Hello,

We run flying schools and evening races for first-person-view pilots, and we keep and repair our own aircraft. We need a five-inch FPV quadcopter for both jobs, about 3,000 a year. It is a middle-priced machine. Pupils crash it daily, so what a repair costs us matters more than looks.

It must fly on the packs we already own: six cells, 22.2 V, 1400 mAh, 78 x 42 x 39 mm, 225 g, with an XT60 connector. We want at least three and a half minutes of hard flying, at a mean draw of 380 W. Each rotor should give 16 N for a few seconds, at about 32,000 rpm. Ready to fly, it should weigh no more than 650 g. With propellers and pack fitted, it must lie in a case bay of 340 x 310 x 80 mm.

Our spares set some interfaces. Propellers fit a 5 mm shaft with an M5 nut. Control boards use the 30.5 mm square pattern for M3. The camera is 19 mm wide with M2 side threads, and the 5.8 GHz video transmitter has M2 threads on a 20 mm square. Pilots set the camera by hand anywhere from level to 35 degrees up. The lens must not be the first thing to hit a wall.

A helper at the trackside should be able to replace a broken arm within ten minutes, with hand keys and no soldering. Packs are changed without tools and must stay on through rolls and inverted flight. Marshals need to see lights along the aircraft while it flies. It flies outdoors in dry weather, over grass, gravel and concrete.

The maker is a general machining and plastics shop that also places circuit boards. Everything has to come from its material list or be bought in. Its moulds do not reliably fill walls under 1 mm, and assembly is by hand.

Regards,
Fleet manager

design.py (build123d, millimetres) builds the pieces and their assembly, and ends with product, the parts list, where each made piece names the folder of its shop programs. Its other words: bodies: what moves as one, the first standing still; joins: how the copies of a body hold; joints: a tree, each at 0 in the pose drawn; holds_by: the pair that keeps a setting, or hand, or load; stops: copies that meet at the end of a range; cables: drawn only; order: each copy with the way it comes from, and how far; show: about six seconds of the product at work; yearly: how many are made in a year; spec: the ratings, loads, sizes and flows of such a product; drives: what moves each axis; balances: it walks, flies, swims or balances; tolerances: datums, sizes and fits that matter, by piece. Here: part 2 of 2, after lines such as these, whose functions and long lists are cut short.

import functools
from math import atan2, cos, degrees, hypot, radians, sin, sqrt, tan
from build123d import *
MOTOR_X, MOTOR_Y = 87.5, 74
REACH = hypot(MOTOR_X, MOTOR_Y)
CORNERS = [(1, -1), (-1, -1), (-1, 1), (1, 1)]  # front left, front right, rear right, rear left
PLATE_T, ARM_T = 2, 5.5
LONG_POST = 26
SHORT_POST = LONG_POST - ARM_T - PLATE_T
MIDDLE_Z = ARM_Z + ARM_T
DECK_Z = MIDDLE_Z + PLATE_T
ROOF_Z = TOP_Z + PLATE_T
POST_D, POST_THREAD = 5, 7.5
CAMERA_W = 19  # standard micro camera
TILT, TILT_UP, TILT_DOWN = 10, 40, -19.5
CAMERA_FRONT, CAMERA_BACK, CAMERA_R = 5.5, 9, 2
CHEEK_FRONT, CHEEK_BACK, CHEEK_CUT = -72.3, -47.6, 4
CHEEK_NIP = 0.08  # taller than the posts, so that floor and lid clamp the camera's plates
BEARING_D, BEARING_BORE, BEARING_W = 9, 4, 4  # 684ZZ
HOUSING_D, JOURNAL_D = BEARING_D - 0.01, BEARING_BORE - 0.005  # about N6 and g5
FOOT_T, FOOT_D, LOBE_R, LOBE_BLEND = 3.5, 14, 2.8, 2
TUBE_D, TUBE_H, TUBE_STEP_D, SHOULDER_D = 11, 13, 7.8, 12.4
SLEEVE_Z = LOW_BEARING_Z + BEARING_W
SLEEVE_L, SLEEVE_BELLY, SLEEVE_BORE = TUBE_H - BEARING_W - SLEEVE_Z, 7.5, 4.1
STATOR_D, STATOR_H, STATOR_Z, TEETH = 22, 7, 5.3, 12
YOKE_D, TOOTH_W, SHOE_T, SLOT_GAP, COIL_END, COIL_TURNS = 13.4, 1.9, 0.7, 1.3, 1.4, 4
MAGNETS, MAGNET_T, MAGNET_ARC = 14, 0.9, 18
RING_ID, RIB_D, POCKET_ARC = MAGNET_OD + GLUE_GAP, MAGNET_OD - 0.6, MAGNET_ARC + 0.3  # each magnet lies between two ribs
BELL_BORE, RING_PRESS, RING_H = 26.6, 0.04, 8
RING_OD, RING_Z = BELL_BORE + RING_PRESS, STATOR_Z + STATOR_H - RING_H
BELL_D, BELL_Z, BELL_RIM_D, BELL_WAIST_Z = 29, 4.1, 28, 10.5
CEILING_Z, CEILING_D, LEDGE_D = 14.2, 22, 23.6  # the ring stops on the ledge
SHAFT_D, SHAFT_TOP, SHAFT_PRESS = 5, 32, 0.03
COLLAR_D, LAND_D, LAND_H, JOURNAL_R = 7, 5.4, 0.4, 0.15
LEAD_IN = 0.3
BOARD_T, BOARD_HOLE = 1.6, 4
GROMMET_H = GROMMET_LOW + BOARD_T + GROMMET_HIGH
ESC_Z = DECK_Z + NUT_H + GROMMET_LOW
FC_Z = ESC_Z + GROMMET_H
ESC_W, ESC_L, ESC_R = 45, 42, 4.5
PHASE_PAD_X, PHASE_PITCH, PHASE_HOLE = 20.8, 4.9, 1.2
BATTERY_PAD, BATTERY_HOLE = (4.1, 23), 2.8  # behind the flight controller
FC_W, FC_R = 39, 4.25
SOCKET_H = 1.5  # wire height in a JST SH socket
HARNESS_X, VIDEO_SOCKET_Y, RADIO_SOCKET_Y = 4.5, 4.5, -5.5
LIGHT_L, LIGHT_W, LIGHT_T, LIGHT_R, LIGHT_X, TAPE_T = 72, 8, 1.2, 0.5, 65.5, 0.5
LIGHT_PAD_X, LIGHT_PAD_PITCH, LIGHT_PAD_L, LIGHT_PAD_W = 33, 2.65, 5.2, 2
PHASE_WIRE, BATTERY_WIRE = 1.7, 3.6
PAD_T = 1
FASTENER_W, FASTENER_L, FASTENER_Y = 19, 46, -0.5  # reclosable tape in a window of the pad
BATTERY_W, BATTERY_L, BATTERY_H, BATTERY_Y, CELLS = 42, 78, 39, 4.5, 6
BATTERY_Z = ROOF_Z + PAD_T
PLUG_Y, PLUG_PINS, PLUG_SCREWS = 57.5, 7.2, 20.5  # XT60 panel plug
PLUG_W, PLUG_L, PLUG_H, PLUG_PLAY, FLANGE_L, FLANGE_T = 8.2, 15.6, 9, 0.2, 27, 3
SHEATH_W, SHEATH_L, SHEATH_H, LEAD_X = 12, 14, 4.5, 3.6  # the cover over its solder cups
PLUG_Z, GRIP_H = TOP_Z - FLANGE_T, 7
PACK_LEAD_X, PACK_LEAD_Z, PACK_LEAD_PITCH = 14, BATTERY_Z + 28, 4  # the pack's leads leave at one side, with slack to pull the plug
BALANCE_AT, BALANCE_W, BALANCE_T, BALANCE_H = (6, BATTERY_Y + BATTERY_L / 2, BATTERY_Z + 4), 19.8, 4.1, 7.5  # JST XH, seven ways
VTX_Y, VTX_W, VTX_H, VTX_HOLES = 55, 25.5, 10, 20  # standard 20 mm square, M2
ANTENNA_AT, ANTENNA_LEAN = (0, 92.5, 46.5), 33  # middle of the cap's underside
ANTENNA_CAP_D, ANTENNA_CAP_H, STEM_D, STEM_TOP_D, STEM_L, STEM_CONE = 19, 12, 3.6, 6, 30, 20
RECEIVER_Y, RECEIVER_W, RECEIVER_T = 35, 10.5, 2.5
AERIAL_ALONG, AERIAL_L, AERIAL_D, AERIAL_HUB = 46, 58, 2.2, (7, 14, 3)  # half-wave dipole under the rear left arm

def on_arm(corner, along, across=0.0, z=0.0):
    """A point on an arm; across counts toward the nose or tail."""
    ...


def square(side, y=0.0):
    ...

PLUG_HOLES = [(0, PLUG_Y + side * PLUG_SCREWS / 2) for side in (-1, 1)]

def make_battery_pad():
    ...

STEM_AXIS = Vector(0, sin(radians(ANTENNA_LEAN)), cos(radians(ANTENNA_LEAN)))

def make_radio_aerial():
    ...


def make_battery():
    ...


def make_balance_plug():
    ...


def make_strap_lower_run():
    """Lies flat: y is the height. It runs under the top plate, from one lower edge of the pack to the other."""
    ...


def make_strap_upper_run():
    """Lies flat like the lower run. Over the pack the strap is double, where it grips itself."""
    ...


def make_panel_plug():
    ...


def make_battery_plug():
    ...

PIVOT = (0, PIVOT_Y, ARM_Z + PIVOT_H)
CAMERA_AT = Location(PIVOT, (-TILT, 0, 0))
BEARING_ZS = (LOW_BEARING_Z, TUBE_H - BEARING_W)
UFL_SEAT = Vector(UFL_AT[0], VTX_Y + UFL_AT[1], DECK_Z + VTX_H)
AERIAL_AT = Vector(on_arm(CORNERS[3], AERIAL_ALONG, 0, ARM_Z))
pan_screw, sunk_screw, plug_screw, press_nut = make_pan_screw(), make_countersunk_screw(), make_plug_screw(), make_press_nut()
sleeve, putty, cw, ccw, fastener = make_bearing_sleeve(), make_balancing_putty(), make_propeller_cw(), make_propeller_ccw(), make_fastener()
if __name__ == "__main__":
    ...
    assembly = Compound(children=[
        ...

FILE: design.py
        Location(AERIAL_AT) * make_radio_aerial(),  # Radio aerial-1
        Location((0, PLUG_Y, PLUG_Z)) * make_panel_plug(),  # XT60 plug-1
        *[Location((x, y, ROOF_Z)) * plug_screw for x, y in PLUG_HOLES],  # Plug screw, thread lock
        Location((0, 0, ROOF_Z)) * make_battery_pad(),  # Battery pad-1
        Location((0, FASTENER_Y, ROOF_Z)) * fastener,  # Frame fastener-1
        Location((0, FASTENER_Y, ROOF_Z + PAD_T / 2)) * fastener,  # Battery fastener-1
        Location((0, BATTERY_Y, BATTERY_Z)) * make_battery(),  # Battery-1
        Location(BALANCE_AT) * make_balance_plug(),  # Balance plug-1
        Location((0, PLUG_Y, PLUG_Z)) * make_battery_plug(),  # Battery plug-1
        Location(Plane.XZ.offset(-BATTERY_Y)) * make_strap_lower_run(),  # Strap lower run-1
        Location(Plane.XZ.offset(-BATTERY_Y)) * make_strap_upper_run(),  # Strap upper run-1
    ])

ROTORS = ["front left rotor", "front right rotor", "rear right rotor", "rear left rotor"]
PROPELLERS = ["Propeller CW-1", "Propeller CCW-1", "Propeller CW-2", "Propeller CCW-2"]


def copies(name, first, last=None):
    return [f"{name}-{k}" for k in range(first, (last or first) + 1)]


def of_motor(name, n, each=1):
    return copies(name, (n - 1) * each + 1, n * each)


def with_washer(screw, n):
    return [{"group": f"screw and washer {n}", "steps": [{"put": [screw]}, {"put": [f"Load washer-{n}"], "from": [0, 0, 1], "travel": 25}]},
            {"put": [f"@screw and washer {n}"], "from": [0, 0, -1], "travel": 30}]


def thread(d, pitch, start, end, male=False):
    return {"male": male, "d": d, "pitch": pitch, "from": list(start), "to": list(end)}


def lead(d, colour, *points):
    """A cable on the frame, through (point, direction) pairs."""
    return {"d": d, "finish": f"{colour} rubber", "through": [["frame", list(p), list(way)] for p, way in points]}


def phase_leads(corner):
    sx, sy = corner
    pad_z, out = MIDDLE_Z + TAPE_T + LIGHT_T + PHASE_WIRE / 2, on_arm(corner, 1)
    leads = []
    for k in range(3):
        across = (k - 1) * LIGHT_PAD_PITCH
        start = (sx * (PHASE_PAD_X + 1), sy * (k + 0.5) * PHASE_PITCH, ESC_Z + BOARD_T + PHASE_WIRE / 2 + 0.2)
        leads.append(lead(PHASE_WIRE, "black", (start, (sx, sy * (0.3 + 0.2 * k), -0.1)), (on_arm(corner, LIGHT_X - LIGHT_PAD_X + 1.5, across, pad_z), (sx * 0.15, sy, -0.15))))
        leads.append(lead(PHASE_WIRE, "black", (on_arm(corner, LIGHT_X + LIGHT_PAD_X, across, pad_z), out),
                          (on_arm(corner, REACH - 9, across * 0.7, MIDDLE_Z + STATOR_Z - COIL_END - 0.6), on_arm(corner, 1, 0, 0.2))))
    return leads


def battery_leads(side, colour):
    """From the speed controller's hole to the plug's sheath, and from the pack to its own plug. Plus (side 1) takes the front pin of both halves."""
    pin_y, sheath_z, back = PLUG_Y - side * PLUG_PINS / 2, PLUG_Z - SHEATH_H / 2, BATTERY_Y + BATTERY_L / 2
    grip_z, exit_z = PLUG_Z + PLUG_H + GRIP_H, PACK_LEAD_Z - side * PACK_LEAD_PITCH / 2
    return [lead(BATTERY_WIRE, colour, ((side * BATTERY_PAD[0], BATTERY_PAD[1], ESC_Z + BOARD_T), (0, 0.2, 1)), ((side * LEAD_X, 35, 26), (0, 1, 0)),
                 ((side * LEAD_X, PLUG_Y - SHEATH_L / 2, sheath_z), (0, 1, 0))),
            lead(BATTERY_WIRE, colour, ((PACK_LEAD_X, back, exit_z), (0, 1, 0)), ((PACK_LEAD_X / 2, pin_y - 1 + side, exit_z - 4), (-1, 0.4, -0.7)),
                 ((0, pin_y, grip_z), (0, 0, -1)))]


def balance_leads():
    x, back, z = BALANCE_AT
    return [lead(1, "red" if k == CELLS else "black", ((x + (k - CELLS / 2) * 2.5, back + BALANCE_T / 2, z + BALANCE_H), (0, 0, 1)),
                 ((x + (k - CELLS / 2) * 2.5, back, z + BALANCE_H + 5), (0, -1, 0.8))) for k in range(CELLS + 1)]


def harness(colours, *points):
    """Wires side by side, 1 apart, through (point, direction, across) triples."""
    return [lead(0.8, colour, *[(Vector(p) + Vector(across) * (k - (len(colours) - 1) / 2), way) for p, way, across in points]) for k, colour in enumerate(colours)]


ESC_PLUG_Z, FC_PLUG_Z = ESC_Z + BOARD_T + SOCKET_H, FC_Z + BOARD_T + SOCKET_H
LAMINATE = {"material": "phenolic laminate", "finish": "#3a4650 plastic"}
ANODISED = {"material": "aluminium 7075-T6", "finish": "black anodised"}
STATOR = "wound stator 2207, 12 teeth, 1950 KV, 25.2 V, 40 A, for a brushless outrunner motor"
CAMERA = "micro FPV camera 19 x 19, M12 lens"
FASTENER = "low-profile reclosable mushroom fastener tape, self-adhesive, 1 mm closed, 15 N/cm2"
BATTERY = "LiPo battery pack 6S 22.2 V 1400 mAh 31 Wh 150C, with XT60 lead, balance-charged off the aircraft"
STRAP = "back-to-back hook-and-loop strap, 16 x 1.2 x 210 mm, 10 N/cm2 in shear"
N = range(1, 5)

product = {
    "name": "FPV racing quadcopter drone",
    "yearly": 3000,
    "pieces": {
        "Bottom plate": {"folder": "bottom_plate", "material": "FR4", "finish": "black plastic"},
        "Middle plate": {"folder": "middle_plate", "material": "FR4", "finish": "black plastic"},
        "Top plate": {"folder": "top_plate", **LAMINATE},
        "Arm": {"folder": "arm", **LAMINATE},
        "Centre key": {"folder": "centre_key", **LAMINATE},
        "Camera plate": {"folder": "camera_plate", **LAMINATE},
        "Long standoff": {"folder": "long_standoff", **ANODISED,
                          "threads": [thread(3, 0.5, (0, 0, 0), (0, 0, POST_THREAD)), thread(3, 0.5, (0, 0, LONG_POST), (0, 0, LONG_POST - POST_THREAD))]},
        "Short standoff": {"folder": "short_standoff", **ANODISED,
                           "threads": [thread(3, 0.5, (0, 0, 0), (0, 0, POST_THREAD)), thread(3, 0.5, (0, 0, SHORT_POST), (0, 0, SHORT_POST - POST_THREAD))]},
        "Motor base": {"folder": "motor_base", **ANODISED},
        "Motor bell": {"folder": "motor_bell", **ANODISED},
        "Rotor flux ring": {"folder": "flux_ring", "material": "mild steel S235", "finish": "nickel"},
        "Motor shaft": {"folder": "motor_shaft", "material": "stainless steel 420", "finish": "stainless steel"},
        "Bearing sleeve": {"folder": "bearing_sleeve", "material": "aluminium 7075-T6", "finish": "aluminium"},
        "Propeller CW": {"bought": "three-blade propeller 5.1 x 3.5, 5 mm bore, clockwise", "material": "PC", "finish": "#1c252c plastic", "grams": 3.8},
        "Propeller CCW": {"bought": "three-blade propeller 5.1 x 3.5, 5 mm bore, anticlockwise", "material": "PC", "finish": "#1c252c plastic", "grams": 3.8},
        "Antenna mount": {"folder": "antenna_mount", "material": "TPU", "finish": "#e0a020 plastic"},
        "Battery pad": {"folder": "battery_pad", "material": "rubber", "finish": "#2a333b rubber"},
        "Light tape": {"folder": "light_tape", "material": "foam", "finish": "black foam"},
        "Speed controller": {"folder": "speed_controller", "material": "FR4", "finish": "black plastic"},
        "Flight controller": {"folder": "flight_controller", "material": "FR4", "finish": "black plastic"},
        "Light board": {"folder": "light_board", "material": "FR4", "finish": "black plastic"},
        "Press nut": {"bought": "CLINCH M3"},
        "Load washer": {"bought": "large or penny washer ISO7093 M3, 9 x 0.8, zinc steel", "material": "steel", "finish": "zinc steel", "grams": 0.35},
        "Arm screw, thread lock": {"bought": "ISO7380 M3x10"},
        "Stack screw, thread lock": {"bought": "ISO7380 M3x22"},
        "Standoff screw, thread lock": {"bought": "ISO7380 M3x8", "finish": "zinc steel"},
        "Waist screw, thread lock": {"bought": "ISO7380 M3x16"},
        "Motor screw, thread lock": {"bought": "button head motor screw, M3, 9 long, class 10.9", "material": "steel", "finish": "blackened steel", "grams": 0.65,
                                     "threads": [thread(3, 0.5, (0, 0, 0), (0, 0, -9), male=True)]},  # a model-trade length: 8 holds too little, 10 meets the coils
        "Countersunk screw, thread lock": {"bought": "ISO10642 M3x8"},
        "Plug screw, thread lock": {"bought": "ISO7380 M2.5x5", "finish": "zinc steel"},
        "Camera screw, thread lock": {"bought": "ISO7045 M2x5"},
        "Shaft screw, thread lock": {"bought": "wafer head screw, M2, 5 long, head 5.2 across", "material": "steel", "finish": "zinc steel", "grams": 0.26,
                                     "threads": [thread(2, 0.4, (0, 0, 0), (0, 0, -5), male=True)]},
        "Transmitter screw, thread lock": {"bought": "ISO7045 M2x5"},
        "Shaft washer": {"bought": "ISO7089 M2", "material": "brass", "finish": "brass"},
        "Bearing outer ring": {"bought": "BEARING 684"},
        "Bearing inner ring": {"bought": "BEARING 684"},
        "Stator": {"bought": STATOR, "material": "electrical steel", "finish": "dark grey paint", "grams": 9},
        "Stator windings": {"bought": STATOR, "material": "copper", "finish": "copper", "grams": 5},
        "Rotor magnet": {"bought": "arc magnet N52SH, 7 x 3.7 x 0.9", "material": "neodymium", "finish": "nickel", "grams": 0.17},
        "Balancing putty": {"bought": "two-part epoxy balancing putty", "material": "epoxy", "finish": "dark grey plastic", "grams": 0.01},
        "Propeller lock nut": {"bought": "flanged nylon-insert lock nut M5", "material": "aluminium", "finish": "black anodised", "grams": 0.8,
                               "threads": [thread(5, 0.8, (0, 0, 0), (0, 0, 7))]},
        "Grommet": {"bought": "silicone stack grommet M3, for a 4 mm hole", "material": "silicone", "finish": "#d8d830 rubber", "grams": 0.07},
        "Solder joint": {"bought": "solder SAC305", "material": "tin", "finish": "tin", "grams": 0.06},
        "Capacitor": {"bought": "low-ESR electrolytic capacitor 470 uF 35 V, 10 x 16", "material": "aluminium", "finish": "black plastic", "grams": 2.1},
        "Capacitor bed": {"bought": "polyurethane staking adhesive", "material": "polyurethane", "finish": "black plastic", "grams": 0.04},
        "Camera": {"bought": CAMERA, "material": "aluminium", "finish": "black paint", "grams": 7.5,
                   "threads": [thread(2, 0.4, (s * CAMERA_W / 2, 0, 0), (s * (CAMERA_W / 2 - 4), 0, 0)) for s in (1, -1)]},
        "Camera lens": {"bought": CAMERA, "material": "glass", "finish": "#141c26 plastic", "grams": 0.3},
        "Video transmitter": {"bought": "digital video transmitter 5.8 GHz, 9 V 5 W, 20 x 20 mount", "material": "aluminium", "finish": "black anodised", "grams": 19,
                              "threads": [thread(2, 0.4, (x, y, 0), (x, y, 4)) for x, y in square(VTX_HOLES)]},
        "Antenna": {"bought": "circular polarised antenna 5.8 GHz, 50 mm lead", "material": "PC", "finish": "#e0a020 plastic", "grams": 3.5},
        "Antenna plug": {"bought": "U.FL coaxial plug", "material": "brass", "finish": "brass", "grams": 0.05},
        "Receiver": {"bought": "radio receiver 2.4 GHz, 5 V, sleeved, with a U.FL socket", "material": "FR4", "finish": "black plastic", "grams": 0.6},
        "Radio aerial": {"bought": "T dipole antenna 2.4 GHz, self-adhesive hub, U.FL lead", "material": "PVC", "finish": "black plastic", "grams": 0.9},
        "XT60 plug": {"bought": "XT60 panel plug, male, 60 A, with an insulating sheath and two M2.5 brass nuts", "material": "PA6", "finish": "#e0a020 plastic", "grams": 5,
                      "threads": [thread(2.5, 0.45, (0, y - PLUG_Y, 0), (0, y - PLUG_Y, FLANGE_T)) for _, y in PLUG_HOLES]},
        "Battery": {"bought": BATTERY, "material": "lithium polymer cells in shrink sleeve", "finish": "#232c34 plastic", "grams": 225},
        "Frame fastener": {"bought": FASTENER, "material": "PA6", "finish": "black plastic", "grams": 0.3},
        "Battery fastener": {"bought": FASTENER, "material": "PA6", "finish": "black plastic", "grams": 0.3},
        "Balance plug": {"bought": BATTERY, "material": "PA6", "finish": "white plastic", "grams": 1},
        "Battery plug": {"bought": "XT60 socket, female, 60 A", "material": "PA6", "finish": "#e0a020 plastic", "grams": 3.5},
        "Strap lower run": {"bought": STRAP, "material": "PA6", "finish": "black plastic", "grams": 0.6},
        "Strap upper run": {"bought": STRAP, "material": "PA6", "finish": "black plastic", "grams": 2.4},
    },
    "bodies": {
        "frame": [],
        "camera": ["Camera-1", "Camera lens-1", *copies("Camera screw, thread lock", 1, 2)],
        **{ROTORS[n - 1]: [f"Motor shaft-{n}", f"Motor bell-{n}", f"Rotor flux ring-{n}", *of_motor("Rotor magnet", n, MAGNETS), *of_motor("Bearing inner ring", n, 2),
                           f"Balancing putty-{n}", f"Bearing sleeve-{n}", f"Shaft washer-{n}", f"Shaft screw, thread lock-{n}", PROPELLERS[n - 1], f"Propeller lock nut-{n}"] for n in N},
    },
    "joins": [
        *[[nut, "Middle plate-1", "press"] for nut in copies("Press nut", 1, 8)],
        *[[ring, f"Motor base-{n}", "press"] for n in N for ring in of_motor("Bearing outer ring", n, 2)],
        *[[f"Stator-{n}", f"Motor base-{n}", "glue"] for n in N],
        *[[f"Motor shaft-{n}", f"Motor bell-{n}", "press"] for n in N],
        *[[f"Rotor flux ring-{n}", f"Motor bell-{n}", "press"] for n in N],  # with retaining compound
        *[[magnet, f"Rotor flux ring-{n}", "glue"] for n in N for magnet in of_motor("Rotor magnet", n, MAGNETS)],
        *[[f"Balancing putty-{n}", f"Rotor flux ring-{n}", "glue"] for n in N],
        *[[f"Grommet-{n + k}", f"Stack screw, thread lock-{n}", "press"] for n in N for k in (0, 4)],  # the silicone grips the thread; there are no nuts
        *[[joint, "Speed controller-1", "solder"] for joint in copies("Solder joint", 1, 12)],
        ["Capacitor-1", "Speed controller-1", "solder"],
        *[["Capacitor bed-1", other, "glue"] for other in ("Capacitor-1", "Speed controller-1")],
        *[[f"Light tape-{n}", f"{other}-{n}", "glue"] for n in N for other in ("Arm", "Light board")],  # the tape's own adhesive
        *[["Antenna mount-1", other, "press"] for other in ("Short standoff-3", "Short standoff-4", "Antenna-1")],
        ["Camera lens-1", "Camera-1", "glue"],  # comes fitted, under the barrel's bezel
        ["Antenna plug-1", "Video transmitter-1", "press"],
        ["Receiver-1", "Middle plate-1", "glue"],  # double-sided tape
        ["Radio aerial-1", "Arm-4", "glue"],  # the hub's adhesive back
        ["Battery pad-1", "Top plate-1", "glue"],  # the pad's adhesive back
        # The fastener's adhesive backs. Its halves hold 130 N of pull, and about 1.1 N m over the pad's edge; the pack is rolled off with its half to be charged
        ["Frame fastener-1", "Top plate-1", "glue"],
        ["Battery fastener-1", "Battery-1", "glue"],
        ["Battery plug-1", "XT60 plug-1", "press"],  # sprung contacts, pulled apart by hand
        ["Strap lower run-1", "Top plate-1", "glue"],
        ["Strap upper run-1", "Strap lower run-1", "glue"],  # one strap, drawn in two runs; over the pack it grips itself and is opened by hand
    ],
    "joints": [
        *[{"name": name, "type": "hinge", "on": "frame", "moves": name, "at": [sx * MOTOR_X, sy * MOTOR_Y, MIDDLE_Z + BELL_WAIST_Z], "axis": [0, 0, 1]}
          for name, (sx, sy) in zip(ROTORS, CORNERS)],
        {"name": "camera tilt", "type": "hinge", "on": "frame", "moves": "camera", "at": list(PIVOT), "axis": [-1, 0, 0],
         "range": [TILT_DOWN - TILT, TILT_UP - TILT], "holds_by": ["Camera plate-1", "Camera-1"]},  # set by hand, clamped by its two screws
    ],
    "stops": [{"joint": "camera tilt", "at": end - TILT, "between": ["Camera-1", "Top plate-1"]} for end in (TILT_DOWN, TILT_UP)],
    # 1950 rpm/V is 4.9 mN m an ampere: 15 A lasting, 40 A peak; 32,000 rpm under the propeller.
    "drives": [{"joint": ROTORS[n - 1], "by": [f"Stator-{n}", f"Rotor flux ring-{n}"], "rated": 0.075, "peak": 0.19, "speed": 192000, "brake": False} for n in N],
    "balances": True,
    "tolerances": {
        "Motor base": {"general": "ISO 2768-fH", "datums": [[0, FOOT_D / 2 - 1, 0], [HOUSING_D / 2, 0, TUBE_H - BEARING_W / 2]],
                       "features": [*[{"at": [HOUSING_D / 2, 0, z + BEARING_W / 2], "size": "JS6", "position": 0.02, "ra": 0.8} for z in BEARING_ZS],
                                    {"at": [TUBE_D / 2, 0, STATOR_Z + STATOR_H / 2], "size": "h7", "position": 0.03},
                                    *[{"at": [(HOUSING_D + TUBE_STEP_D) / 4, 0, z], "place": 0.02} for z in (SLEEVE_Z, SLEEVE_Z + SLEEVE_L)]]},
        "Bearing sleeve": {"general": "ISO 2768-fH", "datums": [[LAND_D / 2 - LEAD_IN, 0, 0]],
                           "features": [{"at": [LAND_D / 2 - LEAD_IN, 0, SLEEVE_L], "place": 0.02}]},
        "Motor shaft": {"general": "ISO 2768-fH", "datums": [[LAND_D / 2 - LEAD_IN, 0, TUBE_H], [JOURNAL_D / 2, 0, TUBE_H - BEARING_W / 2]],
                        "features": [{"at": [JOURNAL_D / 2, 0, TUBE_H - BEARING_W / 2], "size": "h5", "ra": 0.4},
                                     {"at": [(SHAFT_D + SHAFT_PRESS) / 2, 0, CEILING_Z + 1], "size": "h5", "position": 0.02}]},
        "Motor bell": {"general": "ISO 2768-fH", "datums": [[COLLAR_D / 2, 0, CEILING_Z], [SHAFT_D / 2, 0, CEILING_Z + 1]],
                       "features": [{"at": [SHAFT_D / 2, 0, CEILING_Z + 1], "size": "H6"},
                                    {"at": [BELL_BORE / 2, 0, RING_Z + RING_H / 2], "size": "H6", "position": 0.02}]},
        "Rotor flux ring": {"general": "ISO 2768-fH", "datums": [[RING_ID / 2 + LEAD_IN, 0, RING_H], [RING_OD / 2, 0, RING_H / 2]],
                            "features": [{"at": [RING_OD / 2, 0, RING_H / 2], "size": "h6"}, {"at": [RING_ID / 2, 0, RING_H / 2], "size": "H8", "position": 0.03}]},
        "Long standoff": {"general": "ISO 2768-fH", "datums": [[POST_D / 2 - 0.5, 0, 0]], "features": [{"at": [POST_D / 2 - 0.5, 0, LONG_POST], "place": 0.02}]},
        "Camera plate": {"general": "ISO 2768-fH", "datums": [[CHEEK_BACK - 3, 0, PLATE_T / 2]],
                         "features": [{"at": [CHEEK_BACK - 3, LONG_POST + CHEEK_NIP, PLATE_T / 2], "place": 0.04}]},
    },
    # Rails
    #   VBAT 22.2 V (25.2 full), battery: XT60, two 12 AWG leads, speed controller and its capacitor. 60 A lasting in the airstream,
    #     160 A for a few seconds. This rail has no fuse and the pack no protection; the flight controller measures volts and amperes, warns,
    #     and after 3 s at full draw holds 60 A
    #   10 V 60 mA, on the speed controller: its gate drivers, and from it 3.3 V 40 mA for its four controllers
    #   VBAT 0.6 A, 2 A fuse, eight-way harness: flight controller
    #   9 V 1 A, flight controller, six-way harness: video transmitter, which feeds the camera through the camera's lead
    #   5 V 0.5 A, flight controller, four-way harness: receiver; and 3.3 V for the processor, gyro and barometer
    # Motors: one bridge each on the speed controller, three 20 AWG leads to the light board, three on to the stator. Speed comes from the back-EMF.
    # Lamps: each light board rectifies its motor's three phases, 50 mA, and is lit while that motor runs.
    # Aerials: 50 mm of coax from the video antenna to the transmitter's U.FL socket; coax from the receiver to its dipole, under the rear left arm.
    # Stop: the radio's disarm switch or loss of signal stops the bridges; pulling the XT60 isolates the aircraft.
    # The five processors are flashed after reflow; their firmware is no part of this design. The harnesses' JST plugs are left off their wires
    "cables": [
        *[wire for c in CORNERS for wire in phase_leads(c)],
        *battery_leads(1, "red"), *battery_leads(-1, "black"), *balance_leads(),
        *harness(["black", "red", "white", "white", "white", "white", "yellow", "green"],
                 ((HARNESS_X, -ESC_L / 2, ESC_PLUG_Z), (0, -1, 0), (1, 0, 0)),
                 ((HARNESS_X, -(ESC_L + GROMMET_H) / 2, (ESC_PLUG_Z + FC_PLUG_Z) / 2), (0, 0, 1), (1, 0, 0)),
                 ((HARNESS_X, -ESC_L / 2, FC_PLUG_Z), (0, 1, 0), (1, 0, 0)), ((HARNESS_X, -FC_W / 2, FC_PLUG_Z), (0, 1, 0), (1, 0, 0))),
        *harness(["yellow", "black", "grey", "white", "black", "red"],
                 ((FC_W / 2, VIDEO_SOCKET_Y, FC_PLUG_Z), (1, 0, 0), (0, -1, 0)), ((25.5, 14, FC_PLUG_Z), (0, 1, 0), (1, 0, 0)),
                 ((21, 35, 21), (-0.2, 1, -0.1), (0.7, 0, 0.7)), ((VTX_W / 2, 49, DECK_Z + VTX_H / 2), (-1, 0.3, 0), (0, 0.3, 1))),
        *harness(["yellow", "white", "red", "black"],
                 ((FC_W / 2, RADIO_SOCKET_Y, FC_PLUG_Z), (1, 0, 0), (0, -1, 0)), ((31, 6, FC_PLUG_Z - 1), (0, 1, -0.1), (1, 0, 0)),
                 ((23, 29, 16), (-0.7, 0.7, -0.2), (0.7, 0.7, 0)), ((RECEIVER_W / 2, RECEIVER_Y, DECK_Z + RECEIVER_T / 2), (-1, 0, 0), (0, 1, 0))),
        {"d": 1.8, "finish": "black rubber", "through": [
            ["camera", list((CAMERA_AT * Pos(0, CAMERA_BACK, 0)).position), [0, 1, 0]], ["frame", [4, -38, 21], [0.1, 1, 0.6]],
            ["frame", [3, -20, 27.5], [-0.1, 1, 0.05]], ["frame", [0, 18, 26.5], [0, 1, -0.1]], ["frame", [0, VTX_Y - VTX_W / 2, DECK_Z + 7], [0, 1, -0.1]]]},
        lead(1.2, "black", (Vector(ANTENNA_AT) - STEM_AXIS * STEM_L, -STEM_AXIS), ((7, 71, 14.5), (1, -0.2, 0)), ((19, 63, 17), (0.2, -1, 0.3)),
             ((15, 55.5, 23.2), (-1, 0, 0.1)), (UFL_SEAT + (0, -3, 1.2), (0, 1, 0))),
        lead(1.2, "black", ((RECEIVER_W / 2, RECEIVER_Y + 4, DECK_Z + RECEIVER_T / 2), (1, 0, 0)), ((16, 39, DECK_Z + 1), (1, 0, -0.2)), ((24, 36, 6), (0.6, -0.4, -0.7)),
             (AERIAL_AT - (AERIAL_HUB[0] / 2, 0, AERIAL_HUB[2] / 2), (1, -0.3, 0))),
    ],
    # Leads are soldered and harnesses plugged in as each board goes on; these are no steps here
    # The XT60 stands on its two stiff leads. The lid drops over it and carries no wire, so it comes right off.
    "order": [
        {"put": ["Bottom plate-1"]},
        {"put": ["Centre key-1"], "from": [0, 0, 1], "travel": 15},
        {"put": copies("Waist screw, thread lock", 1, 2), "from": [0, 0, -1], "travel": 20},
        {"group": "deck", "steps": [
            {"put": ["Middle plate-1"]},
            {"put": copies("Press nut", 1, 8), "from": [0, 0, 1], "travel": 10},
            {"put": ["Video transmitter-1"], "from": [0, 0, 1], "travel": 20},
            {"put": copies("Transmitter screw, thread lock", 1, 4), "from": [0, 0, -1], "travel": 10},
            {"put": copies("Standoff screw, thread lock", 5, 6), "from": [0, 0, -1], "travel": 15},
            {"put": copies("Short standoff", 3, 4), "from": [0, 0, 1], "travel": 25},
            {"put": ["Receiver-1"], "from": [0, 0, 1], "travel": 10}]},
        {"put": ["@deck"], "from": [0, 0, 1], "travel": 20},
        {"put": copies("Short standoff", 1, 2), "from": [0, 0, 1], "travel": 25},
        # Each arm slides between the plates up to the key, and is screwed at once; a washer goes in on its stack screw.
        *[step for n, corner in enumerate(CORNERS, 1) for step in (
            {"put": [f"Arm-{n}"], "from": on_arm(corner, 1), "travel": 30},
            {"put": [f"Arm screw, thread lock-{n}"], "from": [0, 0, -1], "travel": 30}, *with_washer(f"Stack screw, thread lock-{n}", n))],
        {"put": copies("Standoff screw, thread lock", 1, 4), "from": [0, 0, -1], "travel": 20},
        {"put": copies("Long standoff", 1, 4), "from": [0, 0, 1], "travel": 35},
        *[step for n in N for step in (
            {"group": f"magnet ring {n}", "steps": [  # bonded on a flat plate, which sets the magnets flush with the ring's upper end
                {"put": [f"Rotor flux ring-{n}"]},
                {"put": of_motor("Rotor magnet", n, MAGNETS), "from": [0, 0, -1], "travel": 20}]},
            {"group": f"bell {n}", "steps": [
                {"put": [f"Motor bell-{n}"]},
                {"put": [f"Motor shaft-{n}"], "from": [0, 0, -1], "travel": 35},
                {"put": [f"@magnet ring {n}"], "from": [0, 0, -1], "travel": 20},
                {"put": [f"Balancing putty-{n}"], "from": [0, 0, -1], "travel": 10}]},  # spun on its journal, and balanced to ISO 21940 G6.3: 0.03 g mm
            {"group": f"motor {n}", "steps": [
                {"put": [f"Motor base-{n}"]},
                {"put": [f"Bearing outer ring-{2 * n - 1}", f"Bearing inner ring-{2 * n - 1}"], "from": [0, 0, -1], "travel": 10},
                {"put": [f"Bearing sleeve-{n}"], "from": [0, 0, 1], "travel": 15},
                {"put": [f"Bearing outer ring-{2 * n}", f"Bearing inner ring-{2 * n}"], "from": [0, 0, 1], "travel": 10},
                {"put": [f"Stator-{n}", f"Stator windings-{n}"], "from": [0, 0, 1], "travel": 15},
                {"put": [f"@bell {n}"], "from": [0, 0, 1], "travel": 20},
                {"put": [f"Shaft washer-{n}"], "from": [0, 0, -1], "travel": 5},
                {"put": [f"Shaft screw, thread lock-{n}"], "from": [0, 0, -1], "travel": 10}]},
            {"put": [f"Light tape-{n}"], "from": [0, 0, 1], "travel": 30},
            {"put": [f"Light board-{n}"], "from": [0, 0, 1], "travel": 30},
            {"put": [f"@motor {n}"], "from": [0, 0, 1], "travel": 20},
            {"put": of_motor("Motor screw, thread lock", n, 4), "from": [0, 0, -1], "travel": 15})],
        {"put": ["Radio aerial-1"], "from": [0, 0, -1], "travel": 10},
        {"group": "power board", "steps": [
            {"put": ["Speed controller-1"]},
            {"put": copies("Grommet", 1, 4), "from": [0, 0, 1], "travel": 10},
            {"put": ["Capacitor bed-1"], "from": [0, 0, 1], "travel": 10},
            {"put": ["Capacitor-1"], "from": [0, 0, 1], "travel": 15}]},
        {"put": ["@power board"], "from": [0, 0, 1], "travel": 25},
        {"put": copies("Solder joint", 1, 12), "from": [0, 0, 1], "travel": 15},
        {"group": "flight board", "steps": [{"put": ["Flight controller-1"]}, {"put": copies("Grommet", 5, 8), "from": [0, 0, 1], "travel": 10}]},
        {"put": ["@flight board"], "from": [0, 0, 1], "travel": 20},
        {"group": "nose", "steps": [
            {"put": ["Camera-1", "Camera lens-1"]},
            *[{"put": [f"{name}-{n}"], "from": [side, 0, 0], "travel": 10} for n, side in ((1, 1), (2, -1)) for name in ("Camera plate", "Camera screw, thread lock")]]},
        {"put": ["@nose"], "from": [0, 0, 1], "travel": 35},
        {"group": "tail", "steps": [{"put": ["Antenna mount-1"]}, {"put": ["Antenna-1"], "from": list(STEM_AXIS), "travel": 20}]},
        {"put": ["@tail"], "from": [0, 0, 1], "travel": 20},
        {"put": ["Antenna plug-1"], "from": [0, 0, 1], "travel": 10},
        {"put": ["XT60 plug-1"], "from": [0, 0, 1], "travel": 15},
        {"group": "lid", "steps": [{"put": ["Top plate-1"]}, {"put": ["Strap lower run-1"], "from": [0, 0, -1], "travel": 20}]},
        {"put": ["@lid"], "from": [0, 0, 1], "travel": 35},
        {"put": copies("Standoff screw, thread lock", 7, 12) + copies("Countersunk screw, thread lock", 1, 2) + copies("Plug screw, thread lock", 1, 2), "from": [0, 0, 1], "travel": 15},
        {"put": ["Battery pad-1"], "from": [0, 0, 1], "travel": 15},
        {"put": ["Frame fastener-1", "Battery fastener-1"], "from": [0, 0, 1], "travel": 15},
        {"put": PROPELLERS, "from": [0, 0, 1], "travel": 25},
        {"put": copies("Propeller lock nut", 1, 4), "from": [0, 0, 1], "travel": 15},
        {"put": ["Battery-1", "Balance plug-1"], "from": [0, 0, 1], "travel": 30},
        {"put": ["Battery plug-1"], "from": [0, 0, 1], "travel": 15},
        {"put": ["Strap upper run-1"], "from": [0, 0, 1], "travel": 45},
    ],
    "show": [
        {"move": {"camera tilt": TILT_UP - TILT - 2}, "seconds": 1},
        {"move": {name: sx * sy * 720 for name, (sx, sy) in zip(ROTORS, CORNERS)}, "seconds": 1.5},
        {"light": True, "seconds": 0.1},
        {"move": {name: sx * sy * 4320 for name, (sx, sy) in zip(ROTORS, CORNERS)}, "seconds": 2.5, "steady": True},
        {"move": {"camera tilt": 0}, "seconds": 0.8},
    ],
    "spec": {"grams": 590, "volts": 22.2, "watts": 380, "run_hours": 0.065, "rpm": 32000, "use": "outdoor",
             "loads": [{"on": f"Motor base-{n}", "newtons": 16, "way": [0, 0, 1]} for n in N]},
}
